We build machine tools for small sheet-metal shops. They ask us for a compact open-fronted eccentric press to blank, punch and bend sheet, and we have none to offer.

1. Work: 175 kN from 1.5 mm above the bottom of the stroke, at 140 strokes a minute or more, single or continuous.
2. Setting on site: stroke from 5 mm or less up to 45 mm or more, in steps of 4 mm at most; ram height by at least 35 mm.
3. Tool room: at least 190 mm from table to ram at the bottom of the longest stroke with the ram set high, and at least 180 mm from the ram's axis back to the frame.
4. Customers' tools: shanks 35 mm across and up to 65 mm long; lower plates up to 500 x 320 mm, held in DIN 650 slots, size 18, 125 mm apart. Slugs need a 120 mm way down.
5. Safety: the work is fed from the front and both sides. By pedal, with free hands, tools whose closing parts reach 150 mm in front of the ram's axis and 175 mm to either side must be safe to run. EN ISO 16092, ISO 13855 and ISO 13851 apply.
6. A wrongly set tool must not damage frame or drive. The setter must be working again within an hour, without a crane.
7. Whatever wears in starting and stopping the ram must be renewable at the customer's within one shift.
8. Supplies: 400 V three-phase on a 16 A outlet; air at 6 bar.
9. Transport and place: under a 2100 mm doorway on its transport base; a floor space 1100 mm wide and 1500 mm deep, without the pedal; 1500 kg at most.
10. About 60 a year, at a works cost under EUR 24,000.

We cut, fold, weld and machine in house. Outside we have foundries, forges, gear and spring makers, heat treaters, coaters, extruders, plastics and rubber firms, and the usual catalogues.

# The design

**What the blow asks**

1. *Load.* I rate the press at 200 kN from 1.7 mm above the bottom, which leaves a margin over 175 kN at 1.5 mm. One blow is then 200 kN x 1.7 mm = 340 J. With a 25 mm throw and a 310 mm rod the force acts on a lever of 9.4 mm, so the shaft needs 1.9 kN m. The plain bearings ask about as much again at a friction of 0.06, so I count on 4.0 kN m.

2. *Flywheel or direct drive.* At the brief's limits a direct motor would need about 1.46 kN m x 14.7 rad/s = 21 kW at the peak, over 30 A. The mean work is only 263 J x 140/60 = 0.6 kW. A flywheel suits the 16 A outlet. A 2.2 kW motor at 1430 rpm drives it by three SPZ belts: 1430 x 75/670 = 160 a minute. Wheel, clutch and rotor have 16 kg m2 and hold 2250 J. A full blow with an estimated 430 J of friction, about 0.035 in oiled bushes, slows them by 19%. At the 0.06 above, friction takes 2.1 kN m x 0.36 rad = 750 J, and they slow by 28%.

**A frame that is open on three sides**

3. *Shaft from front to rear.* Laid across, the same shaft would reach 784 mm to one side. With 402 mm for the barrier on the other, that makes 1186 mm, over the 1100 mm of width allowed. Lengthwise, the wheel stands behind the column and the motor partly inside it.

4. *Welded C-frame in S235.* A cast frame needs a large pattern for only 60 a year, so the cost aim favours cut and welded plate. Two 15.88 mm side plates stand 410 mm apart over all. A 25.4 mm throat plate joins them where the C is pulled open. At the throat, 200 kN on a 290 mm lever gives about 42 MPa. Side plates alone would see 160 MPa. To match 42 MPa they would have to be 60 mm thick, over 700 kg more even without the throat plate. The throat plate runs on to z 1340, so that its welds end away from the corner.

5. *One set-up after welding.* The frame is stress-relieved, then bed, ways and bush seats are machined together. An S355 tube through both head walls carries the bushes.

**Fifty millimetres or one, on the same shaft**

6. *Two eccentrics.* The crank pin has a throw of 12.75 mm and the bush on it 12.25 mm. Added they give a 50 mm stroke, opposed 1 mm. A ring with 48 face teeth locks them, in steps of 3.2 mm at most.

7. *Shaft and bearings.* The front bush carries 200 x 470/341 = 276 kN, or 19 MPa on 110 x 130 mm of CuSn12. The rod's liner sees 200 kN/(120 x 72) = 23 MPa. The 42CrMo4 shaft bends to about 208 MPa at its 98 mm waist, before torque.

8. *Ram height.* An M42 x 3 ball screw gives 40 mm. Its collar and lock nut stop the ram's face 5 mm under the head at the top of the longest stroke. Rod and ram are sand-cast GJS-600: their hollow shapes would waste much metal if cut from solid.

**Stopping before a hand arrives**

9. *Friction clutch.* A key clutch must finish its turn. At 140 a minute that is 0.43 s, and a hand at 2 m/s covers 857 mm, more than the floor space allows. I take an air clutch with a spring brake, so that loss of air or current stops the ram. At 6 bar the ring piston gives 45.6 kN. Less 8.5 kN of springs, two lining faces at a friction of 0.35 and a radius of 190 mm hold 4950 N m; at 5.5 bar, about 4400.

10. *Barrier.* I estimate a stop in 0.08 s, so the beams stand 160 mm or more outside the tool. One light curtain and two mirrors watch three sides, at 333 mm in front of the axis and 359 mm to either side.

11. *Linings.* Both lined discs are split and joined by straps. With the hood slid off they come out sideways, and clutch and flywheel stay on the shaft.

**A cheap part that breaks first**

12. The ball seat stands on a punch over a 2.28 mm spring-steel disc, which should shear at about 280 kN. The die under it is a drawer behind a strip on the ram's front, so disc, slug and punch come out without lifting the ram.

**Making sixty a year**

- Frame plates: laser-cut, with milling stock where the bed is machined.
- Ram, rod and clutch bodies: sand-cast with draft, then machined; the patterns are small enough to pay.
- Flywheel: cut from S235 plate, relieved, turned and balanced; no pattern.
- Shaft, bushes, screws and pins: turned; the hardened running faces are ground.
- Table and gibs: C45, milled; the table is also ground.
- Hood, guards, doors and cabinet: folded DC01, powder-coated.
- Barrier frames: sawn slotted aluminium.
- Bought: motor, belts, bearings, linings, locking assembly, press valve, receiver, curtain, safety controller, switchgear, oil pump.

**Putting it together**

1. Set the finished frame on skids, fit the table, press in the bushes, then ream their pin holes and pin them.
2. Push the shaft in from the front; set 0.2 mm of end float with the thrust collar.
3. Build ball joint, shear disc and rod into the ram. Slide it on, then add eccentric bush, lock ring, cap nut and gibs.
4. Fit receiver, motor, tray and the hood's front; then clutch, flywheel, belts, cam and valve. Slide the hood on.
5. Add oil units, cabinet, hand stations and barrier. Wire, add guards and doors, run in, and measure the stopping time.

**Check against the brief**

1. Force: met at the 50 mm stroke, 200 kN at 1.7 mm; missed at short ones, which can stall. The clutch has only about 10% in hand at 5.5 bar. Rate: 160 a minute unloaded; under continuous full blows, to be tested. At a friction of 0.06 and the 50 mm stroke the brief's blow takes 880 J, so 140 a minute ask 2.1 kW of the motor's 2.2. Belt losses, clutch starts and the heat of a slowing motor come on top: to be worked out, perhaps with a larger motor. A 5 mm stroke turns the shaft 1.16 rad under the same load, and the blow takes 2.1 kN m x 175/200 x 1.16 rad + 263 J = 2.4 kJ: more than the flywheel holds, so the ram would stick. A chart riveted to the right side plate therefore tells the setter to keep each blow at a shorter stroke than 50 mm to the same 880 J. At a 5 mm stroke that is 880 J / (2.1 kN m / 200 kN x 1.16 rad + 1.5 mm) = 64 kN from 1.5 mm above the bottom, or 175 kN from 0.25 mm. From 1.5 mm, a 10 mm stroke may give 90 kN and a 20 mm stroke 120 kN. The brief doesn't exempt them, so the buyer must accept the chart or the drive needs more energy.
2. Stroke 1 to 50 mm in steps up to 3.2 mm, ram height 40 mm: met.
3. Table to ram 215 mm: met. Throat 200 mm, 196 just above the table, and over 180 up to 4 mm under the head: met.
4. Shank bore 35 H7, 72 mm deep; table 550 x 360 mm with the slots asked for; slug hole 140 mm: met.
5. Safety: missed as it stands; stopping time to be tested. If 0.08 s holds, with the response of curtain, controller and valve included, tools may reach 170 mm forward and 195 mm sideways; larger ones need closed guards. The beams cover only 851 to 1073 mm above the floor. From behind, a hand would pass through the 104 mm between each curtain post and the frame, so a clear panel on the post closes them. A hand can still reach in under the beams or over them. Before the press is released for any work, by pedal or by buttons, more panels must close these ways and the stopping time must be measured: two buttons don't guard a helper, and continuous running leaves hands free. Their shape has to be worked out around the sheet, the tools, the hand stations and the swing of the ram guard; the model doesn't have them. The hand buttons are 266 mm apart, over ISO 13851's 260; whether hand and elbow can press both is to be tested.
6. Shear load and changing time: to be tested. Whether frame and drive bear 280 kN must be worked out: the throat's corner would reach 1.4 x 158 = 221 of S235's 235 MPa.
7. Lining change within a shift: to be tested, and so is a change of the piston's seals, for which flywheel and clutch must come off.
8. Motor 5 A, air 6 bar: met.
9. Height on skids 1908 mm, floor 1299 x 997 mm: met. The pieces add up to 1356 kg: under 1500, but more than the 1200 kg that a plain eye bolt lifts, so a high-tensile one is fitted.
10. Cost: not costed; quotes must show it under EUR 24,000. Welded frame, plate flywheel and catalogue units serve it.

Still open: the throat's 35 mm corner has an estimated local peak of 158 MPa, to be strain-gauged. Its fatigue life must be calculated before release, and the side plates thickened if it falls short.

Trade-offs I accept: the lock nut's thread carries the press force once tightened. Oil is total-loss and pumped by hand.

design.py (build123d, millimetres) builds the pieces and their assembly, and ends with product, the parts list, where each made piece names the folder of its shop programs. Its other words: bodies: what moves as one, the first standing still; joins: how the copies of a body hold; joints: a tree, each at 0 in the pose drawn; stops: copies that meet at the end of a range; loops: pins that close a linkage; couples: gears, screws, belts and cables; springs: their two ends; order: each copy with the way it comes from, and how far; show: about six seconds of the product at work; in_place: wound, tied or threaded where it sits; yearly: how many are made in a year; spec: the ratings, loads, sizes and flows of such a product; turn: leaves its place by turning; drives: what moves each axis; tools: tool points with their payload; harnesses: wires and cables with their ends, holds and runs, cut to length; fills: oil, gas, sand, potting or vacuum in a vessel, not drawn; tolerances: datums, sizes and fits that matter, by piece. Part 1 of 7:

FILE: design.py
"""C-frame eccentric press, 200 kN. The operator stands at -x, the ram's axis is x = y = 0, his right hand is at -y."""
import math

from build123d import *


X, Y, Z = Vector(1, 0, 0), Vector(0, 1, 0), Vector(0, 0, 1)
CUT = Mode.SUBTRACT
SIDES = (-1, 1)  # right, left

FORCE = 200000  # newtons, near bottom dead centre

# ---- Stock thicknesses
SHEET, STOUT = 1.52, 1.9
PLATE_3, PLATE_5, PLATE_6, PLATE_10, PLATE_13, PLATE_16, PLATE_25, PLATE_38 = 3.04, 4.76, 6.35, 9.53, 12.7, 15.88, 25.4, 38.1
SIGN_T, BOSS_D = 0.76, 15.875

# ---- Frame
SOLE = 45  # the skids' thickness
SKID_W, SKID_L = 95, 700
HALF = 205  # over the side plates
INNER = HALF - PLATE_16
FRONT, HEAD_FRONT, THROAT, COLUMN_BACK = -175, -68, 200, 510
BACK = 828
BED_Z, HEAD_Z, TOP_Z, TRAY_Z, SHAFT_Z = 760, 1095, 1650, 880, 1520
THROAT_R, SILL_X, SILL_Z, THROAT_PLATE_X = 35, 181, 820, 210
THROAT_PLATE_TOP, SILL_RELIEF = 1340, 15  # the tension flange runs on past the throat, and its welds end at 60 N/mm2; the radius under the sill's step
WALL_X, WAY_X, WAY_H, GUIDE_BAR = 80, 70, 260, (50.8, 22.225)
GUIDE_X, WAY_HALF = WALL_X - GUIDE_BAR[0], INNER - GUIDE_BAR[1]
ABUTMENT_T = 28.575  # the left bar is thicker, and is milled with the ways to back the fixed gib
WALL_BACK = WALL_X + PLATE_38
REAR_WALL_X, REAR_WALL_Z = COLUMN_BACK - PLATE_25, 1200
TUBE_D, TUBE_BORE, TUBE_X0, TUBE_X1 = 171.45, 101.6, 64, 515
SHELF_X0, SHELF_X1, SHELF_Z = 390, 690, 740
BRIDGE_X, BRIDGE_W, BRIDGE_Z = 338, 140, TOP_Z - 4
SLUG_DOOR = (340, 480, 350)  # opening: wide, high, middle above the floor
BED_RIB_X, BED_RIB_H = 85, 140  # either side of the drop hole
SLUG_FLOOR_Z, SLUG_BIN = SLUG_DOOR[2] - SLUG_DOOR[1] / 2, (300, 300, 140)  # level with the door's sill; the bin: long, wide, high
SERVICE = (280, 380, 300)  # opening: wide, high, middle above the floor
FOOT_W, FRONT_FOOT = 120, (105, 72, 85)  # reach, hole, the gussets' height
REAR_FOOT = (85, 58, 44)
FOOT_XS = (FRONT + FOOT_W / 2, BACK - FOOT_W / 2)
EAR_Z, EAR_L, EAR_ROOT, EAR_FLAT, EAR_TIP = 1441, 140, 92, 57, 45
EAR_HOLES = [(u, s * v) for u, v in ((19, 72), (109, 40)) for s in SIDES]
ANCHOR_Y = 262
ANCHOR_FOOT, ANCHOR_FOOT_L = 43, 37
SPARE_HOLES = [(-56, z) for z in (1110, 1134, 1182, 1205, 1614, 1637)]  # x, z, inside the left side plate
CABLE_WINDOW, WINDOW_D, FRAME_EARTH = (500, 200), 70, (600, 130)  # x, z
AIR_ENTRY, MAINS_ENTRY, DRAIN_OUTLET = (125, 565), (-125, 565), (0, 70)  # y, z
CABLE_ROD, CABLE_ROD_D, SWITCH_ENTRY = (330, -160), 9.525, (142, -72)
RUNGS_AT, RUNG_W, RUNG_PITCH, RUNG_SLOT = [(370, 450, 60), (640, 490, -60)], 40, 20, (14, 8)  # each rung: x, z, tilt from level

# ---- Table
TABLE_L, TABLE_W, TABLE_T, TABLE_HOLE, SLOT_PITCH = 550, 360, 65, 140, 125
TABLE_Z = BED_Z + TABLE_T
T_SLOT = (18, 30, 20, 32)  # DIN 650 size 18: throat, head room, lip, floor
TABLE_BOLTS = [(u * 62, s * 140) for u in SIDES for s in SIDES]
TABLE_DOWELS = [(62, -95), (-62, 105)]

# ---- Eccentric shaft and stroke setting
PIN_THROW, BUSH_THROW = 12.75, 12.25
STROKE = 2 * (PIN_THROW + BUSH_THROW)
PIN_Z, EYE_Z = SHAFT_Z + PIN_THROW, SHAFT_Z + STROKE / 2
PIN_D, PIN_FLATS, BUSH_D, LINER_D, EYE_D, EYE_W = 80, 62, 120, 134, 164, 72
COLLAR_D, COLLAR_X0, COLLAR_X1 = 150, 37, 58
FRONT_BUSH, REAR_BUSH = (110, 125, 150, 130), (90, 110, 140, 90)  # bore, seat, flange, length in the seat
SHAFT_WAIST, WAIST_TAPER, BUSH_EASE = 98, 20, (0.08, 57)  # the front bush's mouth opens by so much, over so long, to follow the loaded shaft
OIL_GROOVE, OIL_DEEP, BUSH_PIN = 6, 1.5, (6, 16, 4)  # the pin: across, long, proud of the tube
OIL_HOLE, OIL_POCKET_D, OIL_LAND = 5, 40, 12  # a pocket's curve, and the land that closes each of its ends
BUSH_FLANGE, RUN, TIGHT, END_FLOAT = 6, 0.1, 0.09, 0.2
CLOSE_IN = 0.07  # a bronze bush is bored larger by what pressing it in takes back
DIAL_D, DIAL_X = 156, -50
TICK_W, TICK_DEEP, TICK_RS, TICK_STEP = 1.2, 0.3, (61.5, 64), 15  # the stroke's scale, a tick for every second tooth
TEETH, TEETH_X, TEETH_TIP, RING_D, RING_X = 48, -53, 1.2, 116, -81
CAP_D, CAP_RIM, CAP_H, CAP_AF, CAP_THREAD, CAP_PITCH, NOSE_X, RING_LIFT = 112, 12, 39, 90, 60, 2, -106, 6
THRUST_X, SHAFT_NUT_X, JOURNAL_X1 = TUBE_X1 + BUSH_FLANGE + END_FLOAT, 529, TUBE_X1 + 1
CLUTCH_X, CLUTCH_L, CLUTCH_SEAT, AIR_Z = 545, 120, 75, 14
BEARING, BEARING_XS = (65, 120, 23), (670, 712)  # 6213
HUB_X1 = BEARING_XS[1] + BEARING[2]
CAM_SEAT, CAM_X, CAM_CLIP_X, TAIL_X = 40, 748, 778, 784
KEY, KEY_SINK, KEY_X = (12, 8, 25), 5, (CAM_X + CAM_CLIP_X) / 2  # DIN 6885, for the cam's flange
JOURNAL_ENDS, SEAT_END, AIR_X = (TUBE_X0 + FRONT_BUSH[3] + 2, TUBE_X1 - REAR_BUSH[3] - 2), BEARING_XS[0], CLUTCH_X + AIR_Z
SHAFT_THREADS, PIN_END = (80, 60), RING_X + 2  # for KM16 and KM12, pitch 2
G14, G38, G_PITCH = 13.16, 16.66, 1.337  # ISO 228 G1/4 and G3/8
G12, G12_PITCH = 20.96, 1.814  # ISO 228 G1/2

# ---- Rod and ram, at top dead centre
RAM_Z, RAM_FRONT, RAM_HALF, RAM_BLOCK, RAM_H = 1080, -82, 85, 165, 260
DOVETAIL_X, DOVETAIL_Y, DOVETAIL = 22, 96, 30
GIB_X, GIB_Y, GIB_PLAY, STRIP_T, STRIP_W = 24, 162, 0.04, 8, 53
GIB_BOLT_Y, GIB_BOLT_ZS, GIB_OIL = 140, (31, 129, 227), (123, 190)
STRIP_SCREW_ZS, STRIP_SCREW_AT, STRIP_SINK, STRIP_OIL_AT, STRIP_GROOVE = (15, 90, 170, 245), 28, 12.4, 40, (4, 1)
RAM_PAD_Y, RAM_OIL_ZS, RAM_MARKS, RAM_SIDE_HOLE = 58, (70, 130, 190), [(-75, -78), (63, -112)], (-17, -RAM_HALF, 77)
POCKET_HALF, POCKET_BACK, DRAFT = 71, 60, 1.5
RAM_RECESS = (48, 104, 130, 85)  # floor, wide, high, middle
ADJUSTERS = [(42, 1130 + 100 * k) for k in range(3)]
SHANK_D, SHANK_DEEP, CLAMP_D, CLAMP_Z, CLAMP_PROUD, CLAMP_GRIP, STUD_Y = 35, 72, 84, 24, 2, 0.6, 28
BALL_D, BALL_FOOT, BALL_UP, SEAT_D, PUNCH_D = 60, 29, 155, 76, 44
BALL_Z, OIL_WELL = RAM_Z + BALL_UP, (16, 37)  # the well's width, and its point under the ball's middle
DISC_UP, DISC_T, DISC_D, SHEAR_RING_H, DISC_SLOT = 97, 2.28, 64, 12, (90, 23)
FUSE_FLOOR, FUSE_LEDGE, DIE_D, TONGUE_W = DISC_UP - SHEAR_RING_H, 112, PUNCH_D + 0.6, 30
PUNCH_H, PUNCH_PILOT, PUNCH_PLAY = 8, (8, 2), 0.15  # the fuse gives by the punch's height; its pilot: across, long
SEAT_SPRING = (3.5, 72, 2, 46, 28)  # wire, outside, coils, free and fitted length: 43 N lift the seat of 1 kg
ROD_OIL_WAY, SCREW_OIL_WAY = 14, 6  # from the rod's eye down to the ball
FUSE_COVER_H, FUSE_COVER_UP, FUSE_SCREW_Y = 37, 98, 67
RETAINER_D, RETAINER_H, RETAINER_CIRCLE, SPACER_T = 116, 26, 94, 2
SCREW_D, SCREW_PITCH, ADJUST = 42, 3, (-30, 10)  # collar and lock nut stop the ram's face 5 under the head, at the top of the longest stroke
NECK_D, ROD_DROP, ROD_BORE, ROD_FACE, ROD_PORT, LOCK_NUT_D, LOCK_NUT_H = 86, 195, 102, 147, 80, 76, 25  # once tightened, the lock nut's thread carries the press force
LOCK_NUT_AF, LOCK_NUT_FLANGE, LOCK_NUT_SKIRT = 60, 7, 3  # the skirt reaches down over the screw's collar
SCREW_NECK, NECK_ROOT, SCREW_COLLAR, SCREW_FLATS, FLATS_UP = 38, 1, 46, 36, 46
SCREW_THREAD = (EYE_Z - ROD_DROP - LOCK_NUT_H - ADJUST[1] - BALL_Z, 197)  # above the ball's middle; 52 stay in the rod at the lowest setting

# ---- Clutch and brake, measured to the rear from CLUTCH_X
# The full force at 1.7 above the bottom asks 1900 N m, and the plain bearings 2100 more at a friction of 0.06.
# 6 bar on the ring piston give 45.6 kN, and the clutch holds 4950 N m (4400 at 5.5 bar).
# Twelve springs set the brake with 8 kN, 1070 N m. The brake ring sets the air gap, and is set anew when the gap has grown to 1.5. Linings are changed at 3 thick.
# Three quick exhaust valves empty the cylinder's 0.23 L: the crank stands 0.08 s and 61 to 64 degrees after the signal.
# At 2000 mm/s (ISO 13855) the tool must close 160 or more inside the beams, which leaves it 170 in front of the ram's axis and 195 to either side.
LINING_D, LINING_BORE, LINING_T, CARRIER_T, CLUTCH_AIR, WEAR_TRAVEL = 405, 356, 4, 4.5, 0.8, 2
CYLINDER_D, SLEEVE_D, NAVE_D, NAVE_L, CYLINDER_FLOOR, BRAKE_FACE = 350, 160, 215, 22, 35, 60
CYLINDER_PLAY, SLEEVE_PLAY, GUIDE_PIN_PLAY = 0.4, 0.25, 0.4  # only the sleeve centres the piston
PISTON_FACE, PISTON_BACK = CYLINDER_FLOOR + WEAR_TRAVEL, BRAKE_FACE + 2 * LINING_T + CARRIER_T + 14
CARRIER_ZS = (BRAKE_FACE + LINING_T, PISTON_BACK + CLUTCH_AIR + LINING_T)  # the fronts of the brake's and the clutch's steel disc
PRESSURE_FACE, CLUTCH_FACE = (z + CARRIER_T + LINING_T for z in CARRIER_ZS)
BARREL_D, BARREL_PITCH, BARREL_END = 380, 2, 54  # the cylinder's outside is threaded for the brake ring
BRAKE_RING_FRONT, BRAKE_RING_LIP, BRAKE_RING_RELIEF, BRAKE_RING_TOMMY = 32, 5, 5, (8, 8)  # a tommy hole: across, deep
FLUTES, FLUTE_R, DOG, DOG_SCREW, DOG_Z = 12, 185.5, (7, 5), (10, 20), 41  # three dog points lock the ring; from flute to flute it moves 0.17
SPRING_WIRE, SPRING_D, SPRING_COILS, SPRING_FREE, SPRING_FITTED = 4.5, 30, 6, 62, 46
SPRING_R, SPRING_FACE, SPRING_POCKET = 120, 94, 31
GUIDE_PIN_D, GUIDE_PIN_IN, GUIDE_PIN_OUT, GUIDE_PIN_TIGHT = 25, 20, 32, 0.05
HUB_SCREW_R, HUB_SCREW_SEAT, HUB_SCREW_DEEP, HUB_BOSS, AIR_R, AIR_BORE = 57, 11, 21, (272, 4), 90, 9
HUB_SPIGOT, HOUSING_PLAY = (90, 4), 0.3  # the hub alone fits the shaft, and its spigot (across, long) centres the housing
EXHAUST_BODY, EXHAUST_BORE, EXHAUST_PITCH, EXHAUST_FIX = (32, 64, 22), 12, 22, 52  # a quick exhaust valve: its body, its way, and the pitch of its two ports and of its screws
LOCKING_SET, LOCKING_Z = (CLUTCH_SEAT, 115, 50), 60  # a taper locking assembly holds the hub on the shaft without play, up to 7200 N m
SHAFT_SEAL, FACE_SEAL, SLEEVE_SEAL, PISTON_SEAL = (74.5, 3), (139.5, 3), (159.3, 5.7), (339.3, 5.7)  # O-rings SMS 1586: bore, cord
SEAL_GROOVES = {3: (4, 2.4), 5.7: (6.3, 4.85)}  # by cord: wide, deep
SHAFT_SEAL_ZS, PISTON_SEAL_Z, FACE_SEAL_R = (AIR_Z - 9, AIR_Z + 9), PISTON_FACE + 7, 71.5
DISC_SPLIT, STRAP_R, STRAP_W, STRAP_L, STRAP_HOLES = 1, 220, 24, 100, (13, 38)  # two straps join the halves of each lined disc
TORQUE_PIN_D, EYE_HOLE, EYE_FLANGE, EYE_BUSH_L, CIRCLIP = 30, 40, 48, 11, (37.5, 1.85, 1.75)  # DIN 471 size 40: groove, its width, ring

# ---- Flywheel drive
# Wheel, clutch and rotor have 16 kg m2 and hold 2250 J at 160 rpm. A full blow takes 340 J, and 430 J of friction in oiled bushes, and slows them by 19%.
FLYWHEEL_PD, PULLEY_PD, CENTRES, BELT_XS = 670, 75, 580, (683, 695, 707)
WHEEL_X, RIM_X1, RIM_BORE, WEB_X1, HUB_D, COVER_CIRCLE = BEARING_XS[0], 768, 370, 700, 170, 146  # turned from steel plate
DRIVE_PIN_R, DRIVE_PIN_IN, DRIVE_PIN_OUT, DRIVE_SCREW_SINK = 235, 45, 41, 13
MOTOR_Z, MOTOR_X, MOTOR_H = SHAFT_Z - CENTRES, 665, 100
MOTOR_FEET = [(x, s * 80) for s in SIDES for x in (-63, -203)]  # IEC 100L
ROCKER_X, ROCKER_L, ROCKER_Z = MOTOR_X - 133, 200, MOTOR_Z - MOTOR_H - PLATE_13
PIVOT_Y, PIVOT_Z, TENSION_Y = 115, ROCKER_Z - PLATE_25 / 2, -140
PIVOT_HALF, SWING_EYE, SWING_L = ROCKER_L / 2 + 5, (25, 14), 150  # swing bolt DIN 444 M12: its eye across and wide, its length
TENSION_X = ROCKER_X + PIVOT_HALF + SWING_EYE[1] / 2  # its nuts shorten the centres by 13 to fit the belts, and lengthen them by 19 to tension them
CAM_TEETH_X, CAM_L, CAM_WEB, CAM_BOSS, CAM_R, CAM_W, CAM_RECESS = 756, 34, 30, 58, 66, 7.5, 2
CAM_LOBES = [(2.5, -62, 15), (CAM_L - CAM_W, 180, 260)]  # top stop with overrun watch, run-up: the track's front, and the crank angles between which it is sensed
CAM_SCREW_R, CAM_SLOT, CAM_SWING, CAM_TICK_RS = 37, 7, 75, (31, 35)  # the cam is set on by one tooth for each tick of the stroke's scale
POST_X, POST_Y, POST_W, SENSOR_SHELF_Z = 803, 50, 38.1, SHAFT_Z - CAM_R - 22
SENSOR_XS = [CAM_TEETH_X + z + CAM_W / 2 for z, _, _ in CAM_LOBES]
VALVE_AT, PORT_DEEP, FITTING_H = (780, -90), 12, 26
RECEIVER_X, RECEIVER_D, RECEIVER_L, RECEIVER_UP, SERVICE_UNIT_Z, SERVICE_PIPE = 675, 230, 270, 160, 660, -41

# ---- Hood
HOOD_HALF, HOOD_TOP_HALF, HOOD_SHOULDER_Z, HOOD_TOP_Z = 355, 200, 1665, 1908
HOOD_Z = TRAY_Z + PLATE_13
HOOD_L, HOOD_FLANGE, HOOD_RIM = BACK - STOUT - COLUMN_BACK, 32, 22
HOOD_PLAY = 0.4  # the hood slides off its front to the rear, and leaves the drive open to a hoist
TRAY_SCREWS = [(x, s * (HALF - PLATE_16 / 2)) for x in (50, 270) for s in SIDES]
TRAY_WINDOWS = [(286, -15), (205, -160)]  # for cables
HOOD_FEET = [(x, s * (HOOD_HALF - 19)) for s in SIDES for x in (60, 260)]
HOOD_BACK_SCREWS = [(s * y, z) for s in SIDES for y, z in ((342, 50), (342, 390), (342, 730), (150, 1002))]
HATCH_X, HATCH_Z, HATCH_W, HATCH_H = 758, 1510, 125, 183
HATCH_HOLES, HATCH_OPENING = [(u * 52, v * 81) for u in SIDES for v in SIDES], (HATCH_W - 44, HATCH_H - 30)

# ---- Ram guard and base door
GUARD_FRONT, GUARD_EDGE, GUARD_TOP, GUARD_REAR, GUARD_LIP = -165, HEAD_FRONT - 3, 1676, 62, 20
SIGHT_ZS, SIGHT_ROWS, SIGHT_HOLE, SIGHT_PITCH = (1290, 1510), 6, 8, 12  # two fields of square holes that stand on a corner
GUARD_SPARE_HOLES = [(-82, z) for z in (1112, 1137)]
HINGE_D, HINGE_L, HINGE_LEAVES = 10, 40, (20, 12)
GUARD_HINGE, GUARD_HINGE_ZS = ((GUARD_EDGE + HEAD_FRONT) / 2, HALF + HINGE_D / 2), (1210, 1622)
LATCH_X, LATCH_Z, LATCH_T, LATCH_HOLES = -54, 1385, 12, [(-27, -11), (-27, 11)]
SWITCH_Y, SWITCH_X = -168, 102
GUARD_OPEN, BUFFER_Y, BUFFER_D, BUFFER_H = 95, 276.5, 16, 8  # the open guard lands on a buffer on the barrier's strut
DOOR_FACE, DOOR_DEEP, DOOR_ZS, APRON_ZS = FRONT - 22, 13, (62, 598), (601, 721)
DOOR_HINGE, DOOR_HINGE_ZS = (FRONT - 5, HALF + HINGE_D / 2), (180, 520)
KNOB_Y, KNOB_Z = -150, 333
APRON_SCREWS = [(s * 70, 672) for s in SIDES]

# ---- Light barrier
BAR, POST = 30, 40  # slotted aluminium profiles
RAIL_X0, RAIL_X1, RAIL_Y, RAIL_ZS = -377, 243, 375, (663, 1166)
RAIL_L, POST_L, STRUT_L = RAIL_X1 - RAIL_X0, RAIL_ZS[1] - RAIL_ZS[0] - BAR, RAIL_Y - BAR / 2 - HALF
REAR_POST_X, MIRROR_X, FRONT_STRUT_XS = RAIL_X1 - BAR / 2, -349, (-150, -45)
STRUTS = [(x, z) for front, z in zip(FRONT_STRUT_XS, RAIL_ZS) for x in (front, REAR_POST_X)]
SLOT_FLOOR, LIPS = 9, {BAR: 2.2, POST: 4.5}
STRUT_HOLE, POST_HOLE, RAIL_COUNTERBORE = 6.6, 8.5, 15  # in a rail: a rod passes freely through the strut's core, and its nut draws rail and strut against the side plate
CURTAIN_Z, CURTAIN_L, CURTAIN_W, CURTAIN_D, CURTAIN_FIX = 962, 222, 36, 32, 180
MIRROR_Z, MIRROR_W, MIRROR_H, MIRROR_T, MIRROR_FIX = 932, 34, 392, 3, 207
BEAM_Y, WINDOW_OFF = RAIL_Y - (POST / 2 + MIRROR_T) * math.sin(math.radians(45)), 20  # the beams run from the windows' middles to the mirrors' middles
CURTAIN_POST_Y = BEAM_Y - WINDOW_OFF - BAR / 2
PANEL_T, PANEL_XS = 4, (-158, -60)
PANEL_SCREWS = [(-45, 272), (REAR_POST_X, 272), (140, RAIL_Y), (-125, RAIL_Y)]
REAR_PANEL_H, REAR_PANEL_SCREWS = 461, (-170, 0, 170)  # the screws' heights from its middle

# ---- Hand stations and pedal
STATION_Y, STATION_W, STATION_BACK, STATION_Z, STATION_H = 130, 80, -251, 602, 155
STATION_D, STATION_ROOF, STATION_SILL = 73, 94, 86
ARM_Z, STATION_WIRE_Z, STOP_Z = 739, 655, 722
ARM_PIN, ARM_PIN_Z, BACKING_ZS = (8, 90), ARM_Z - 13, (675, 753)  # a dowel in the arm's lower slot keys box and arm to the frame
BUTTON_Y, BUTTON_Z, BUTTON_D, BUTTON_COLLAR, BUTTON_SUNK, BUTTON_TRAVEL = 145, 637, 24, (36, 12), 3, 5  # 266 between the buttons; ISO 13851 asks 260
PEDAL_AT, PEDAL_TURN, PEDAL_POST_Y, PEDAL_BOX_Z, PEDAL_GLAND_Z = (126, -435), -10, 33, 703, 17

# ---- Cabinet
CAB_X, CAB_W, CAB_BACK, CAB_D, CAB_Z, CAB_H, CAB_FLAT, CAB_LIP = 579, 464, -295, 233, 52, 780, 50, 20
DESK_SLOPE, DESK_W, DESK_L = 15, 454, 180
DESK_DROP = (CAB_D - CAB_FLAT) * math.tan(math.radians(DESK_SLOPE))
DESK_COLUMNS, DESK_ROWS = [109 * (k - 1.5) for k in range(4)], (46, -27)
DESK_SCREWS = [(u * 219, v * 83) for u in (-1, 0, 1) for v in (-1, 0, 1) if u or v]
ROOF_SCREWS = [(u * 219, -38) for u in (-1, 0, 1)]
BRACKET_X0, BRACKET_X1, BRACKET_ZS, BRACKET_LIP = 341, 808, (138, 840), 28
BRACKET_SCREWS = [(353, 858), (494, 858), (796, 858), (450, 120), (770, 120)]
CAB_SCREWS = [(u * 170, z) for u in SIDES for z in (130, 400, 670)]
CAB_DOOR_H, CAB_DOOR_D, CAB_BEVEL, CAB_BEVEL_ANGLE, DOOR_FRAME_W = 724, 22.5, 35, 18, 16
CAB_DOOR_Y, CAB_DOOR_Z = CAB_BACK - CAB_D - 2 - CAB_DOOR_D, CAB_Z + CAB_DOOR_H / 2 - 2
CAB_HINGE, CAB_HINGE_ZS = (CAB_X + CAB_W / 2 + HINGE_D / 2, CAB_BACK - CAB_D), (150, 680)
CAB_LOCK, MAIN_SWITCH, PLUG_AT, FLOOR_GLAND = (457, 406), (590, 402), (-465, 222), (778, -510)
DOOR_EARTH = (763, 147)  # x, z
SHELL_EARTH = (-400, 330)  # y, z
CHASSIS_W, CHASSIS_ZS, CHASSIS_OFF = 420, (270, 750), 15
CHASSIS_Y = CAB_BACK - SHEET - CHASSIS_OFF - STOUT
CHASSIS_BOSSES = [(u * 198, z) for u in SIDES for z in (285, 735)]
DIN_ZS, DUCT_ZS, DIN_L, DIN_FIX = (675, 480, 315), (570, 390), 370, 175
TERMINALS, TERMINAL_W, TERMINALS_FROM, POWER_TERMINALS_AT, END_STOP_W = 46, 5.2, -165, 120, 8
BREAKERS_AT, CONTACTORS_AT, SUPPLY_AT, PROTECTOR_AT, CONTROLLER_AT = (-140, 40), (-85, -35), 120, 160, -100  # along the rails
BREAKER_W, AUXILIARY_W, EARTH_BAR_AT, EARTH_TERMINALS = 45, 9, 120, 3
AUXILIARY_AT = BREAKERS_AT[0] - (BREAKER_W + AUXILIARY_W) / 2
TOOTHED_T, EARTH_NUT_H, EARTH_LUG_T = 0.7, 5.2, 0.8  # on an earth stud, where the coat is masked: toothed washer, nut, lug, toothed washer, nut
DEVICE_HOLE, DESK_TRAVEL = 22.3, 2.5

# ---- Oil pump and signs
PUMP_X, PUMP_Z, PUMP_W, PUMP_D, PUMP_H, PUMP_FIX = 394, 1262, 72, 62, 122, (27, 23)
OIL_ENTRY, CURTAIN_ENTRY = (411, 1385), (252, 600)  # grommets in the side plate: x, z
OIL_TUBE, AIR_HOSE, MAINS_CABLE, WIDE_GROMMET = 4, 12, 9.6, (11, 16)
WALL_GROMMETS = [(y, TOP_Z - 14) for y in (-172, 148, 176)]
BUSH_OIL_XS = (WALL_X + PLATE_38 / 2, REAR_WALL_X + PLATE_25 / 2)
COVER_GROMMETS = [(200, -110), (420, -110)]
DISTRIBUTOR_AT = (245, 1385)  # x, z
RATING_PLATE, MARK_PLATE, DEALER_PLATE = (136, 1532, 135, 220), (248, 1620, 76, 50), (281, 1548, 144, 78)  # x, z, wide, high
CHART_PLATE = (190, 1290, 200, 150)
TRIANGLE, SMALL_TRIANGLE = 76, 56
FRAME_SIGN, HOOD_SIGN, DOOR_SIGN, GUARD_SIGN_Z = (368, 1353), (761, 1626), (588, 513), 1130


# ---- Features that many pieces share
def at(x, y, z, way=Z, across=None):
    """A place whose z points along way, and whose x points along across."""
    return Plane((x, y, z), across or (Y if abs(way.X) > 0.9 else X), way).location


def polar(r, degrees):
    return r * math.cos(math.radians(degrees)), r * math.sin(math.radians(degrees))


def oblong(w, h, r=0, u=0, v=0):
    return [(u + a * w / 2, v + b * h / 2, r) for a, b in ((-1, -1), (1, -1), (1, 1), (-1, 1))]


def hexagon(flats):
    return [polar(flats / math.sqrt(3), 60 * k) for k in range(6)]


def mirrored(half):
    """A closed outline from its half at positive u."""
    return [*half, *((-u, *rest) for u, *rest in reversed(half))]


def outline(plane, corners):
    """A sketch through corners (u, v) or (u, v, radius)."""
    with BuildSketch(plane) as sketch:
        Polygon(*[c[:2] for c in corners], align=None)
        for u, v, r in (c for c in corners if len(c) > 2 and c[2]):
            fillet(sketch.vertices().sort_by_distance((u, v, 0))[0], r)
    return sketch.sketch


def prism(plane, corners, depth, mode=Mode.ADD):
    extrude(outline(plane, corners), depth, dir=plane.z_dir, mode=mode)


def lathe(corners, mode=Mode.ADD):
    """Revolves corners (r, z) about Z."""
    revolve(outline(Plane.XZ, corners), Axis.Z, mode=mode)


def block(x0, x1, y0, y1, z0, z1, mode=Mode.ADD):
    with Locations(((x0 + x1) / 2, (y0 + y1) / 2, (z0 + z1) / 2)):
        Box(abs(x1 - x0), abs(y1 - y0), abs(z1 - z0), mode=mode)


def boss(starts, way, d, length, mode=Mode.ADD):
    with Locations(*[Plane(start, z_dir=way).location for start in starts]):
        Cylinder(d / 2, length, align=(Align.CENTER, Align.CENTER, Align.MIN), mode=mode)


def drill(starts, way, d, depth):
    boss(starts, way, d, depth, CUT)


def disc(d, z0, z1, mode=Mode.ADD):
    boss([(0, 0, z0)], Z, d, z1 - z0, mode)


def countersink(starts, way, d, deep=None):
    with Locations(*[Plane(start, z_dir=way).location for start in starts]):
        Cone(d / 2, d / 2 - (deep or d / 2), deep or d / 2, align=(Align.CENTER, Align.CENTER, Align.MIN), mode=CUT)


def inset(line, by):
    """The open line moved to its left."""
    points = [Vector(*p) for p in line]
    lefts = [Z.cross(b - a).normalized() for a, b in zip(points, points[1:])]
    moved = [p + (a + b) * (by / (1 + a.dot(b))) for p, a, b in zip(points, lefts[:1] + lefts, lefts + lefts[-1:])]
    return [(p.X, p.Y) for p in moved]


def folded(line, t):
    """The section of a sheet that lies to the left of line, bent with an inside radius of t."""
    turns = [(b[0] - a[0]) * (c[1] - b[1]) > (b[1] - a[1]) * (c[0] - b[0]) for a, b, c in zip(line, line[1:], line[2:])]
    near = [0, *(2 * t if left else t for left in turns), 0]
    return [(*p, r) for p, r in zip(line, near)] + [(*p, r and 3 * t - r) for p, r in zip(inset(line, t), near)][::-1]


def flange(edge, out, up, length, shape, t, angle=90):
    """A bend of inside radius t and the flat behind it. edge: the bend's middle, where it leaves the sheet's outside along out and turns toward up.
    shape: the flat's reach, or its corners (along out x up, away from the bend). Gives the flat's start, way and inside."""
    edge, along = Vector(edge), out.cross(up)
    axis = Axis(edge + up * 2 * t, along)
    revolve(outline(Plane(edge + up * t / 2, along, out), oblong(length, t)), axis, angle)
    cos, sin = polar(1, angle)
    out, up = out * cos + up * sin, up * cos - out * sin
    start = axis.position - up * 2 * t
    prism(Plane(start, along, up), shape if isinstance(shape, list) else oblong(length, shape, v=shape / 2), t)
    return start, out, up


def pan(w, h, deep, t):
    """A sheet on z = 0 with four sides bent up, whose corners are welded."""
    prism(Plane.XY, oblong(w - 4 * t, h - 4 * t), t)
    for out, span, length in ((X, w, h), (-X, w, h), (Y, h, w), (-Y, h, w)):
        flange(out * (span / 2 - 2 * t), out, Z, length - 4 * t, oblong(length - 2 * t - 0.4, deep - 2 * t, v=deep / 2 - t), t)


def plate(corners, t, *holes):
    """A flat piece on z = 0. holes: (diameter, places) or a list of corners."""
    with BuildPart() as piece:
        prism(Plane.XY, corners, t)
        for hole in holes:
            if isinstance(hole, list):
                prism(Plane.XY, hole, t, CUT)
            else:
                drill([(u, v, 0) for u, v in hole[1]], Z, hole[0], t)
    return piece.part


def turned(*corners):
    with BuildPart() as piece:
        lathe(corners)
    return piece.part


def ring(bore, d, h):
    return turned((bore / 2, 0), (d / 2, 0), (d / 2, h), (bore / 2, h))


def across(v0, v1, half=INNER):
    """A plate's outline from side plate to side plate."""
    return mirrored([(half, v0), (half, v1)])


def sign_holes(w, h):
    return [(u * (w / 2 - 6), v * (h / 2 - 6)) for u in SIDES for v in SIDES]


def triangle_holes(side):
    return [polar(side / math.sqrt(3) - 9, 90 + 120 * k) for k in range(3)]


FRAME_RIVETS = [(x + u, z + v) for x, z, w, h in (RATING_PLATE, MARK_PLATE, DEALER_PLATE, CHART_PLATE) for u, v in sign_holes(w, h)]
FRAME_RIVETS += [(FRAME_SIGN[0] + u, FRAME_SIGN[1] + v) for u, v in triangle_holes(SMALL_TRIANGLE)]
SERVICE_SCREWS = [(u * (SERVICE[0] / 2 + 14), v * (SERVICE[1] / 2 + 14)) for u in SIDES for v in SIDES]
TOP_SCREWS = [(u * 50, s * 150) for u in SIDES for s in SIDES]
RECEIVER_FEET = [(u * (RECEIVER_D / 2 + 12), s * 75) for u in SIDES for s in SIDES]


# ---- Frame: plates welded together, stress-relieved, then machined at the bed, the ways and the bush seats
def side_plate():
    with BuildPart() as side:
        prism(Plane.XY, [(FRONT, SOLE), (BACK, SOLE), (BACK, TRAY_Z), (COLUMN_BACK, TRAY_Z), (COLUMN_BACK, TOP_Z), (HEAD_FRONT, TOP_Z), (HEAD_FRONT, HEAD_Z),
                         (THROAT, HEAD_Z, THROAT_R), (THROAT, SILL_Z, 15), (SILL_X, SILL_Z), (SILL_X, BED_Z), (FRONT, BED_Z)], PLATE_16)
        drill([(SILL_X - SILL_RELIEF, BED_Z, 0)], Z, 2 * SILL_RELIEF, PLATE_16)
        drill([(x, z, 0) for x, z in STRUTS], Z, 6, PLATE_16)
        drill([(*CURTAIN_ENTRY, 0)], Z, WIDE_GROMMET[1], PLATE_16)
        drill([(COLUMN_BACK + x, TRAY_Z, PLATE_16 / 2) for x, _ in TRAY_SCREWS[::2]], -Y, 8, 20)
    return side.part


def make_left_side_plate():
    with BuildPart() as side:
        add(side_plate())
        drill([(x, z, PLATE_16) for x, z in SPARE_HOLES], -Z, 4.2, 10)
    return side.part


def make_right_side_plate():
    with BuildPart() as side:
        add(side_plate())
        pump = [(PUMP_X + s * PUMP_FIX[0], PUMP_Z + PUMP_FIX[1]) for s in SIDES]
        for d, places in ((10, ADJUSTERS), (6, [(LATCH_X, LATCH_Z), *pump, *BRACKET_SCREWS]), (12, [OIL_ENTRY]), (WINDOW_D, [CABLE_WINDOW])):
            drill([(x, z, 0) for x, z in places], Z, d, PLATE_16)
        drill([(x, z, PLATE_16) for x, z in FRAME_RIVETS], -Z, 3, 8)
        drill([(DISTRIBUTOR_AT[0] + s * 30, DISTRIBUTOR_AT[1] - 10, 0) for s in SIDES], Z, 5, 11)
        drill([(*FRAME_EARTH, 0)], Z, 6, 13)
    return side.part


def make_front_plate():
    w, h, z = SLUG_DOOR
    return plate(across(SOLE, BED_Z), PLATE_16, oblong(w, h, 25, v=z), (6, [*APRON_SCREWS, *((s * STATION_Y, ARM_Z) for s in SIDES)]), (24, [(s * STATION_Y, STATION_WIRE_Z) for s in SIDES]),
                 (ARM_PIN[0] - 0.02, [(s * STATION_Y, ARM_PIN_Z) for s in SIDES]))


def make_bed_plate():
    x0 = FRONT + PLATE_16
    with BuildPart() as bed:
        add(plate(oblong(THROAT_PLATE_X - x0, 2 * INNER, u=(THROAT_PLATE_X + x0) / 2), PLATE_25, (TABLE_HOLE + 20, [(0, 0)]), (17.5, TABLE_BOLTS)))
        drill([(x, y, PLATE_25) for x, y in TABLE_DOWELS], -Z, 11.98, 20)
    return bed.part


def make_bed_rib():  # carries the bed from side plate to side plate; the hand stations' wires pass through it
    top = BED_Z - PLATE_25
    return plate(mirrored([(INNER, top - BED_RIB_H), (INNER, top - 12), (INNER - 12, top)]), PLATE_25, (40, [(s * STATION_Y, STATION_WIRE_Z) for s in SIDES]))


def make_slug_floor():
    x0 = FRONT + PLATE_16
    return plate(oblong(THROAT_PLATE_X - x0, 2 * INNER, u=(THROAT_PLATE_X + x0) / 2), PLATE_6)


def make_slug_bin():  # catches what falls through the table
    long, wide, high = SLUG_BIN
    with BuildPart() as tray:
        pan(long, wide, high, SHEET)
        prism(Plane.YZ.offset(-long), oblong(100, 28, 12, v=high - 32), 2 * long, CUT)
    return tray.part


def make_throat_plate():
    return plate(across(SOLE, THROAT_PLATE_TOP), PLATE_25, (WIDE_GROMMET[1], [(s * STATION_Y, STATION_WIRE_Z) for s in SIDES]))


def make_throat_sill():
    return plate(oblong(THROAT_PLATE_X - SILL_X, 2 * INNER), PLATE_16)


def make_throat_ceiling():
    return plate(oblong(THROAT_PLATE_X - WALL_BACK, 2 * INNER), PLATE_25)


def make_head_wall():
    """The origin is on the shaft's axis."""
    top, bottom = TOP_Z - SHAFT_Z, HEAD_Z - SHAFT_Z
    with BuildPart() as wall:
        add(plate(across(bottom, top), PLATE_38, (TUBE_D + 0.4, [(0, 0)]), (12, [(y, z - SHAFT_Z) for y, z in WALL_GROMMETS])))
        drill([(s * GIB_BOLT_Y, bottom + z, 0) for s in SIDES for z in GIB_BOLT_ZS], Z, 10, 28)
        drill([(0, top, PLATE_38 / 2)], -Y, 5, top)
        drill([(0, top, PLATE_38 / 2)], -Y, 8, 10)  # M8 x 1 oil port
        drill([(SWITCH_Y + s * 11, top, SWITCH_X - WALL_X) for s in SIDES], -Y, 4, 12)
    return wall.part


def make_rear_wall():
    top = TOP_Z - SHAFT_Z
    with BuildPart() as wall:
        add(plate(across(REAR_WALL_Z - SHAFT_Z, top), PLATE_25, (TUBE_D + 0.4, [(0, 0)])))
        drill([(0, top, PLATE_25 / 2)], -Y, 5, top)
        drill([(0, top, PLATE_25 / 2)], -Y, 8, 10)  # M8 x 1 oil port
    return wall.part


def pin_radius(bush):
    return (bush[1] + bush[2]) / 4


def make_bearing_tube():
    """Like all pieces on the shaft's axis: z runs to the rear, x points up."""
    long, front, rear = TUBE_X1 - TUBE_X0, FRONT_BUSH[1] / 2, REAR_BUSH[1] / 2
    with BuildPart() as tube:
        lathe([(front, 0), (TUBE_D / 2, 0), (TUBE_D / 2, long), (rear, long), (rear, long - REAR_BUSH[3] - 2),
               (TUBE_BORE / 2, long - REAR_BUSH[3] - 2), (TUBE_BORE / 2, FRONT_BUSH[3] + 2 + WAIST_TAPER), (front, FRONT_BUSH[3] + 2 + WAIST_TAPER)])
        countersink([(0, 0, 0)], Z, 2 * front + 2, 1)
        countersink([(0, 0, long)], -Z, 2 * rear + 2, 1)
        drill([(0, 0, x - TUBE_X0) for x in BUSH_OIL_XS], X, 5, TUBE_D)
        for bush, z, way in ((FRONT_BUSH, 0, Z), (REAR_BUSH, long, -Z)):
            drill([(-pin_radius(bush), 0, z)], way, BUSH_PIN[0] - 0.02, BUSH_PIN[1] - BUSH_PIN[2])
    return tube.part


def make_way_plate():
    left = INNER - ABUTMENT_T
    return plate([(-WAY_HALF, 0), (left, 0), (left, WAY_H), (-WAY_HALF, WAY_H)], WALL_X - WAY_X, (11, [(s * GIB_BOLT_Y, z) for s in SIDES for z in GIB_BOLT_ZS]))


def make_left_guide_bar():
    with BuildPart() as bar:
        block(0, WALL_X - GUIDE_X, 0, WAY_H, 0, ABUTMENT_T)
        block(0, WAY_X - GUIDE_X, 0, WAY_H, INNER - GIB_Y, ABUTMENT_T, CUT)
    return bar.part


def make_right_guide_bar():
    with BuildPart() as bar:
        block(0, WALL_X - GUIDE_X, 0, WAY_H, 0, INNER - WAY_HALF)
        drill([(x - GUIDE_X, z - HEAD_Z, 0) for x, z in ADJUSTERS], Z, 11, INNER - WAY_HALF)
    return bar.part


def make_lifting_bridge():
    return plate(oblong(BRIDGE_W, 2 * INNER), PLATE_25, (20, [(0, 0)]), (6, TOP_SCREWS))


def make_floor_plate():  # with a drain hole
    x0, x1 = THROAT_PLATE_X + PLATE_25, BACK - PLATE_10
    return plate(oblong(x1 - x0, 2 * INNER, u=(x0 + x1) / 2 - RECEIVER_X), PLATE_10, (8, RECEIVER_FEET), (20, [(0, 0)]))


def make_rear_plate():
    w, h, z = SERVICE
    return plate(across(SOLE, TRAY_Z), PLATE_10, oblong(w, h, 25, v=z), (6, [*((u, z + v) for u, v in SERVICE_SCREWS), *((0, SERVICE_UNIT_Z + s * 35) for s in SIDES)]),
                 (WIDE_GROMMET[1], [AIR_ENTRY]), (20, [MAINS_ENTRY]), (14, [DRAIN_OUTLET]))  # M20 x 1.5, M14 x 1


def make_motor_shelf():
    return plate(oblong(SHELF_X1 - SHELF_X0, 2 * INNER, u=(SHELF_X0 + SHELF_X1) / 2 - ROCKER_X), PLATE_16, (18, [(TENSION_X - ROCKER_X, TENSION_Y)]))


def make_cable_rod():  # the cables are tied to it
    with BuildPart() as rod:
        disc(CABLE_ROD_D, 0, BRIDGE_Z - PLATE_25 - SOLE - PLATE_10)
    return rod.part


def make_cable_rung():  # across the base: each cable that comes down to the cabinet is tied through two slots
    with BuildPart() as rung:
        with BuildSketch():
            Rectangle(RUNG_W, 2 * INNER)
            with GridLocations(0, RUNG_PITCH, 1, 18):
                SlotOverall(*RUNG_SLOT, mode=CUT)
        extrude(amount=PLATE_6)
    return rung.part


def make_pivot_lug():
    return plate(mirrored([(20, SHELF_Z - PIVOT_Z), (20, 18, 10)]), PLATE_13, (13, [(0, 0)]))


def make_ear():
    corners = [(0, -EAR_ROOT), (EAR_FLAT, -EAR_ROOT), (EAR_L, -EAR_TIP), (EAR_L, EAR_TIP), (EAR_FLAT, EAR_ROOT), (0, EAR_ROOT)]
    return plate(corners, PLATE_16, (6, EAR_HOLES), (24, [(ANCHOR_Y - HALF, 0)]))


def foot(reach, hole, _):
    return plate(oblong(FOOT_W, reach, v=reach / 2), PLATE_16, (18, [(0, hole)]))


def gusset(reach, _, high):
    return plate([(0, 0), (reach - 4, 0), (reach - 4, 8), (10, high), (0, high)], PLATE_10)


def skid(hole):
    return plate(oblong(SKID_W, SKID_L), SOLE, (8.5, [(0, s * (HALF + hole)) for s in SIDES]))


def make_front_foot():
    return foot(*FRONT_FOOT)


def make_rear_foot():
    return foot(*REAR_FOOT)


def make_front_gusset():
    return gusset(*FRONT_FOOT)


def make_rear_gusset():
    return gusset(*REAR_FOOT)


def make_front_skid():
    return skid(FRONT_FOOT[1])


def make_rear_skid():
    return skid(REAR_FOOT[1])


def make_top_cover():
    long = REAR_WALL_X - WALL_BACK
    return plate(oblong(long - 4, 2 * INNER - 4, 10, u=WALL_BACK + long / 2 - BRIDGE_X), STOUT, (44, [(0, 0)]), (6.6, TOP_SCREWS), (12, [(x - BRIDGE_X, y) for x, y in COVER_GROMMETS]),
                 (WIDE_GROMMET[1], [(SWITCH_ENTRY[0] - BRIDGE_X, SWITCH_ENTRY[1])]))


def make_service_cover():
    return plate(oblong(SERVICE[0] + 50, SERVICE[1] + 50, 6), STOUT, (6.6, SERVICE_SCREWS), *(oblong(180, 6, 2, v=60 + 16 * k) for k in range(7)))


def make_table():
    throat, room, lip, floor = T_SLOT
    with BuildPart() as table:
        prism(Plane.XY, oblong(TABLE_W, TABLE_L), TABLE_T)
        chamfer(table.edges().group_by(Axis.Z)[-1], 1)
        for k in (-1, 0, 1):
            section = mirrored([(throat / 2 + 1, 0), (throat / 2, -1), (throat / 2, -lip), (room / 2, -lip), (room / 2, -floor)])
            prism(Plane((k * SLOT_PITCH, TABLE_L / 2, TABLE_T), X, -Y), section, TABLE_L, CUT)
        disc(TABLE_HOLE, 0, TABLE_T, CUT)
        drill([(x, y, 0) for x, y in TABLE_BOLTS], Z, 16, 34)
        drill([(x, y, 0) for x, y in TABLE_DOWELS], Z, 12.02, 23)
    return table.part


# ---- Eccentric shaft, its bushes and the stroke setting
def oil_pockets(bore, ways, z0, z1, feed):
    """Pockets in a bore that runs from z0 to z1, toward the sides that carry no load. Each is closed at both ends, and has a feed hole."""
    drill([way * ((bore - OIL_POCKET_D) / 2 + OIL_DEEP) + Z * (z0 + OIL_LAND) for way in ways], Z, OIL_POCKET_D, z1 - z0 - 2 * OIL_LAND)
    for way in ways:
        drill([(0, 0, feed)], way, OIL_HOLE, bore)


def plain_bush(sizes, ease=None):
    """The flange's back is z = 0."""
    bore, seat, rim, long = sizes
    r, out = (bore + CLOSE_IN) / 2, (seat + TIGHT) / 2
    mouth = [(r, ease[1]), (r + ease[0], 3 - BUSH_FLANGE)] if ease else [(r, 3 - BUSH_FLANGE)]
    return [(r + 3, -BUSH_FLANGE), (rim / 2, -BUSH_FLANGE), (rim / 2, 0), (out, 0), (out, long - 3), (out - 1, long), (r + 1, long), (r, long - 1), *mouth]


def main_bush(sizes, oil, ease=None):
    """oil: where a groove round the back leads from the tube's feed hole to both pockets. The pin's hole is reamed through flange and tube once the bush is pressed home."""
    bore, seat, _, long = sizes
    with BuildPart() as bush:
        lathe(plain_bush(sizes, ease))
        lathe(oblong(2 * OIL_DEEP, OIL_GROOVE, u=seat / 2, v=oil), CUT)
        oil_pockets(bore, (Y, -Y), 0, long, oil)
        drill([(-pin_radius(sizes), 0, 0)], -Z, BUSH_PIN[0] - 0.02, BUSH_FLANGE)
    return bush.part


def make_front_bush():
    return main_bush(FRONT_BUSH, BUSH_OIL_XS[0] - TUBE_X0, BUSH_EASE)


def make_rear_bush():
    return main_bush(REAR_BUSH, TUBE_X1 - BUSH_OIL_XS[1])


def step_down(r, z, lead=1):
    """A shaft's shoulder with its lead-in."""
    return [(r, z - lead), (r - lead, z)]

def shaft_section(stock=0):
    """Corners (r, z) from the collar to the tail; stock: on the seats that are ground."""
    front, rear, seat, race = (d / 2 + stock for d in (FRONT_BUSH[0] - RUN, REAR_BUSH[0] - RUN, CLUTCH_SEAT, BEARING[0]))
    (first, second), cam, waist, lead = (d / 2 for d in SHAFT_THREADS), CAM_SEAT / 2 - 0.02, SHAFT_WAIST / 2, 1 + stock
    return [(0, COLLAR_X0), (COLLAR_D / 2 - 1, COLLAR_X0), (COLLAR_D / 2, COLLAR_X0 + 1), *step_down(COLLAR_D / 2, COLLAR_X1 + stock, lead),
            (front, COLLAR_X1 + stock, 3), (front, JOURNAL_ENDS[0] - 4 * stock), (waist, JOURNAL_ENDS[0] + WAIST_TAPER),
            (waist, JOURNAL_ENDS[1] - 4 - WAIST_TAPER), (REAR_BUSH[0] / 2 - 1, JOURNAL_ENDS[1] - 4), (rear, JOURNAL_ENDS[1] + 4 * stock),
            *step_down(rear, JOURNAL_X1, lead), (first, JOURNAL_X1), *step_down(first, CLUTCH_X), (seat, CLUTCH_X), *step_down(seat, SEAT_END, lead), (race, SEAT_END), *step_down(race, HUB_X1 - 1, lead),
            (second - 1.5, HUB_X1 - 1), (second - 1.5, HUB_X1 + 1.5), (second, HUB_X1 + 3), *step_down(second, CAM_X, 1.5), (cam, CAM_X), *step_down(cam, TAIL_X), (0, TAIL_X)]


def pin_section(stock=0):
    """Corners (r, z) of the crank pin, from its nose to the collar."""
    r, nose = (PIN_D - RUN / 2) / 2 + stock, CAP_THREAD / 2
    return [(0, NOSE_X), (nose - 1.5, NOSE_X), (nose, NOSE_X + 1.5), (nose, PIN_END - 5), (nose - 1.5, PIN_END - 3.5), (nose - 1.5, PIN_END),
            (r - 1 - stock, PIN_END), (r, PIN_END + 1 + stock), (r, COLLAR_X0 - stock, 2), (r + 4, COLLAR_X0 - stock)]


PIN_FLAT = [((PIN_FLATS - RUN) / 2, PIN_END - 15), ((PIN_FLATS - RUN) / 2, DIAL_X + 5, 10), (PIN_D, DIAL_X + 5), (PIN_D, PIN_END - 15)]  # out from the pin's axis, z


def make_eccentric_shaft():
    with BuildPart() as shaft:
        lathe(shaft_section())
        revolve(outline(Plane.XZ.shift_origin((PIN_THROW, 0, 0)), [*pin_section(), (0, COLLAR_X1)]), Axis((PIN_THROW, 0, 0), Z))
        for side in (X, Y, -X, -Y):  # a square for the lock ring: 130 N/mm2 on its hardened flats at 2450 N m
            prism(Plane((PIN_THROW, 0, 0), side, side.cross(Z)).offset(-PIN_D), PIN_FLAT, 2 * PIN_D, CUT)
        with BuildSketch(Plane((CAM_SEAT / 2 - KEY_SINK, 0, KEY_X), Z, X)):
            SlotOverall(KEY[2], KEY[0])
        extrude(amount=KEY[1], mode=CUT)
        lathe(oblong(CAM_SEAT - CIRCLIP[0], CIRCLIP[1], u=CAM_SEAT / 2, v=CAM_CLIP_X + CIRCLIP[1] / 2), CUT)
        drill([(0, 0, TAIL_X)], -Z, G38, 18)  # the air's way to the clutch
        drill([(0, 0, TAIL_X)], -Z, 10, TAIL_X - AIR_X + 6)
        drill([(0, 0, AIR_X)], -X, AIR_BORE, CLUTCH_SEAT)
    return shaft.part


def face_teeth(way, turn):
    """Cuts radial 90 degree vees, whose flanks meet on the axis at z = 0, into a face that looks along way."""
    r = RING_D / 2 + 2
    deep = r * math.tan(math.pi / TEETH / 2)
    sections = [outline(Plane.YZ.offset(r * k), [(0, -way * deep * k), (deep * k + TEETH_TIP, way * TEETH_TIP), (-deep * k - TEETH_TIP, way * TEETH_TIP)]) for k in (0.7, 1)]
    vee = loft(sections, ruled=True, mode=Mode.PRIVATE)
    with PolarLocations(0, TEETH, turn):
        add(vee, mode=CUT)


DIAL_ZS, BUSH_END = (DIAL_X - TEETH_X, -EYE_W / 2 - 0.2 - TEETH_X), COLLAR_X0 - TEETH_X
TEETH_BORE, TOMMY_HOLES = PIN_D + 12, [Vector(*polar(1, 30 + 60 * k)) for k in range(6)]
TICKS = [[polar(r, angle) for r in TICK_RS] for angle in range(0, 181, TICK_STEP)]
INDEX_DOT = ((RING_D / 2, 0, -6), 3, 1)  # on the lock ring: place, across, deep
RING_SQUARE = oblong(PIN_FLATS, PIN_FLATS, 6)


def make_eccentric_bush():
    """The origin is on the crank pin's axis, in the teeth's middle plane."""
    dial, eye = DIAL_ZS
    with BuildPart() as bush:
        disc(RING_D, -TEETH_TIP, dial)
        face_teeth(-1, 0)
        boss([(BUSH_THROW, 0, dial)], Z, DIAL_D, eye - dial)
        boss([(BUSH_THROW, 0, eye)], Z, BUSH_D - RUN, BUSH_END - eye)
        chamfer(bush.edges().filter_by(GeomType.CIRCLE).group_by(SortBy.RADIUS)[-1] + bush.edges().group_by(Axis.Z)[-1], 1)
        disc(PIN_D, -TEETH_TIP, BUSH_END, CUT)
        disc(TEETH_BORE, -TEETH_TIP, dial, CUT)
        countersink([(0, 0, BUSH_END)], -Z, PIN_D + 4, 2)  # clears the pin's root
        for out in TOMMY_HOLES:
            drill([Vector(BUSH_THROW, 0, (dial + eye) / 2) + out * DIAL_D / 2], -out, 8, 14)
        with BuildSketch(Plane.XY.offset(dial)):
            for tick in TICKS:
                SlotArc(Edge.make_line(*tick), TICK_W)
        extrude(amount=TICK_DEEP, mode=CUT)
    return bush.part


def make_lock_ring():
    with BuildPart() as lock:
        disc(RING_D, RING_X - TEETH_X, TEETH_TIP)
        chamfer(lock.edges().group_by(Axis.Z)[0], 1)
        face_teeth(1, 180 / TEETH)
        disc(TEETH_BORE, -3, TEETH_TIP, CUT)
        prism(Plane.XY, RING_SQUARE, RING_X - TEETH_X, CUT)
        drill(INDEX_DOT[:1], -X, *INDEX_DOT[1:])
    return lock.part


CAP_BORE = (27, 32)  # deep: the thread, its relief
CAP_LOCK = Plane((*polar(CAP_AF / 2, -30), 20), Z, Vector(*polar(1, -30)))  # a set screw with a brass tip, in one flat


def make_cap_nut():
    with BuildPart() as cap:
        lathe([(0, 0), (CAP_D / 2 - 1, 0), (CAP_D / 2, 1), (CAP_D / 2, CAP_RIM - 5), (CAP_D / 2 - 3, CAP_RIM), (CAP_D / 2 - 3, CAP_H - 1.5), (CAP_D / 2 - 4.5, CAP_H), (0, CAP_H)])
        with BuildSketch(Plane.XY.offset(CAP_RIM)):
            Circle(CAP_D)
            Polygon(*hexagon(CAP_AF), align=None, mode=CUT)
        extrude(amount=CAP_H, mode=CUT)
        disc(CAP_THREAD, 0, CAP_BORE[0], CUT)
        disc(CAP_THREAD + 1, *CAP_BORE, CUT)
        countersink([(0, 0, 0)], Z, CAP_THREAD + 1, 0.5)
        drill([CAP_LOCK.origin], -CAP_LOCK.z_dir, 8, CAP_AF / 2)
    return cap.part


THRUST_D, THRUST_HOLES = 125, ((X, Y, -X, -Y), 4, 8)  # for a hook spanner: ways, across, deep


def make_thrust_collar():
    """Screwed up to a feeler of END_FLOAT and locked by the shaft nut. Its rim throws the bush's oil off, well ahead of the linings."""
    ways, *hole = THRUST_HOLES
    with BuildPart() as collar:
        add(ring(SHAFT_THREADS[0], THRUST_D, SHAFT_NUT_X - THRUST_X))
        for way in ways:
            drill([way * THRUST_D / 2 + Z * (SHAFT_NUT_X - THRUST_X) / 2], -way, *hole)
    return collar.part


# ---- Connecting rod, ball screw and ram
def rod_casting(stock=0):
    """Parted across the eye's axis: a round shank with two webs. stock: on the eye's faces and under the neck."""
    r, lean = EYE_D / 2, math.tan(math.radians(DRAFT))
    with BuildPart() as casting:
        extrude(outline(Plane.YZ, mirrored([(70, -30), (50, -141, 14)])), 15, both=True, taper=DRAFT)
        fillet([edge for end in (0, -1) for edge in casting.edges().group_by(Axis.X)[end]], 7)
        lathe([(0, -ROD_DROP - stock), (NECK_D / 2, -ROD_DROP - stock), (NECK_D / 2, -155, 3), (38.5, -150, 3), (39.5, -92, 50), (48, -62), (0, -62)])
        fillet([edge for edge in casting.edges(Select.NEW) if edge.center().Z < -63], 6)
        revolve(outline(Plane.XY, [(-60, 0), (-60, r - 60 * lean), (0, r), (60, r - 60 * lean), (60, 0)]), Axis.X)
        fillet(casting.edges(Select.NEW), 5)
        for s in SIDES:
            drill([(s * (EYE_W / 2 + stock), 0, 0)], s * X, 2 * ROD_FACE, EYE_W)
    return casting.part
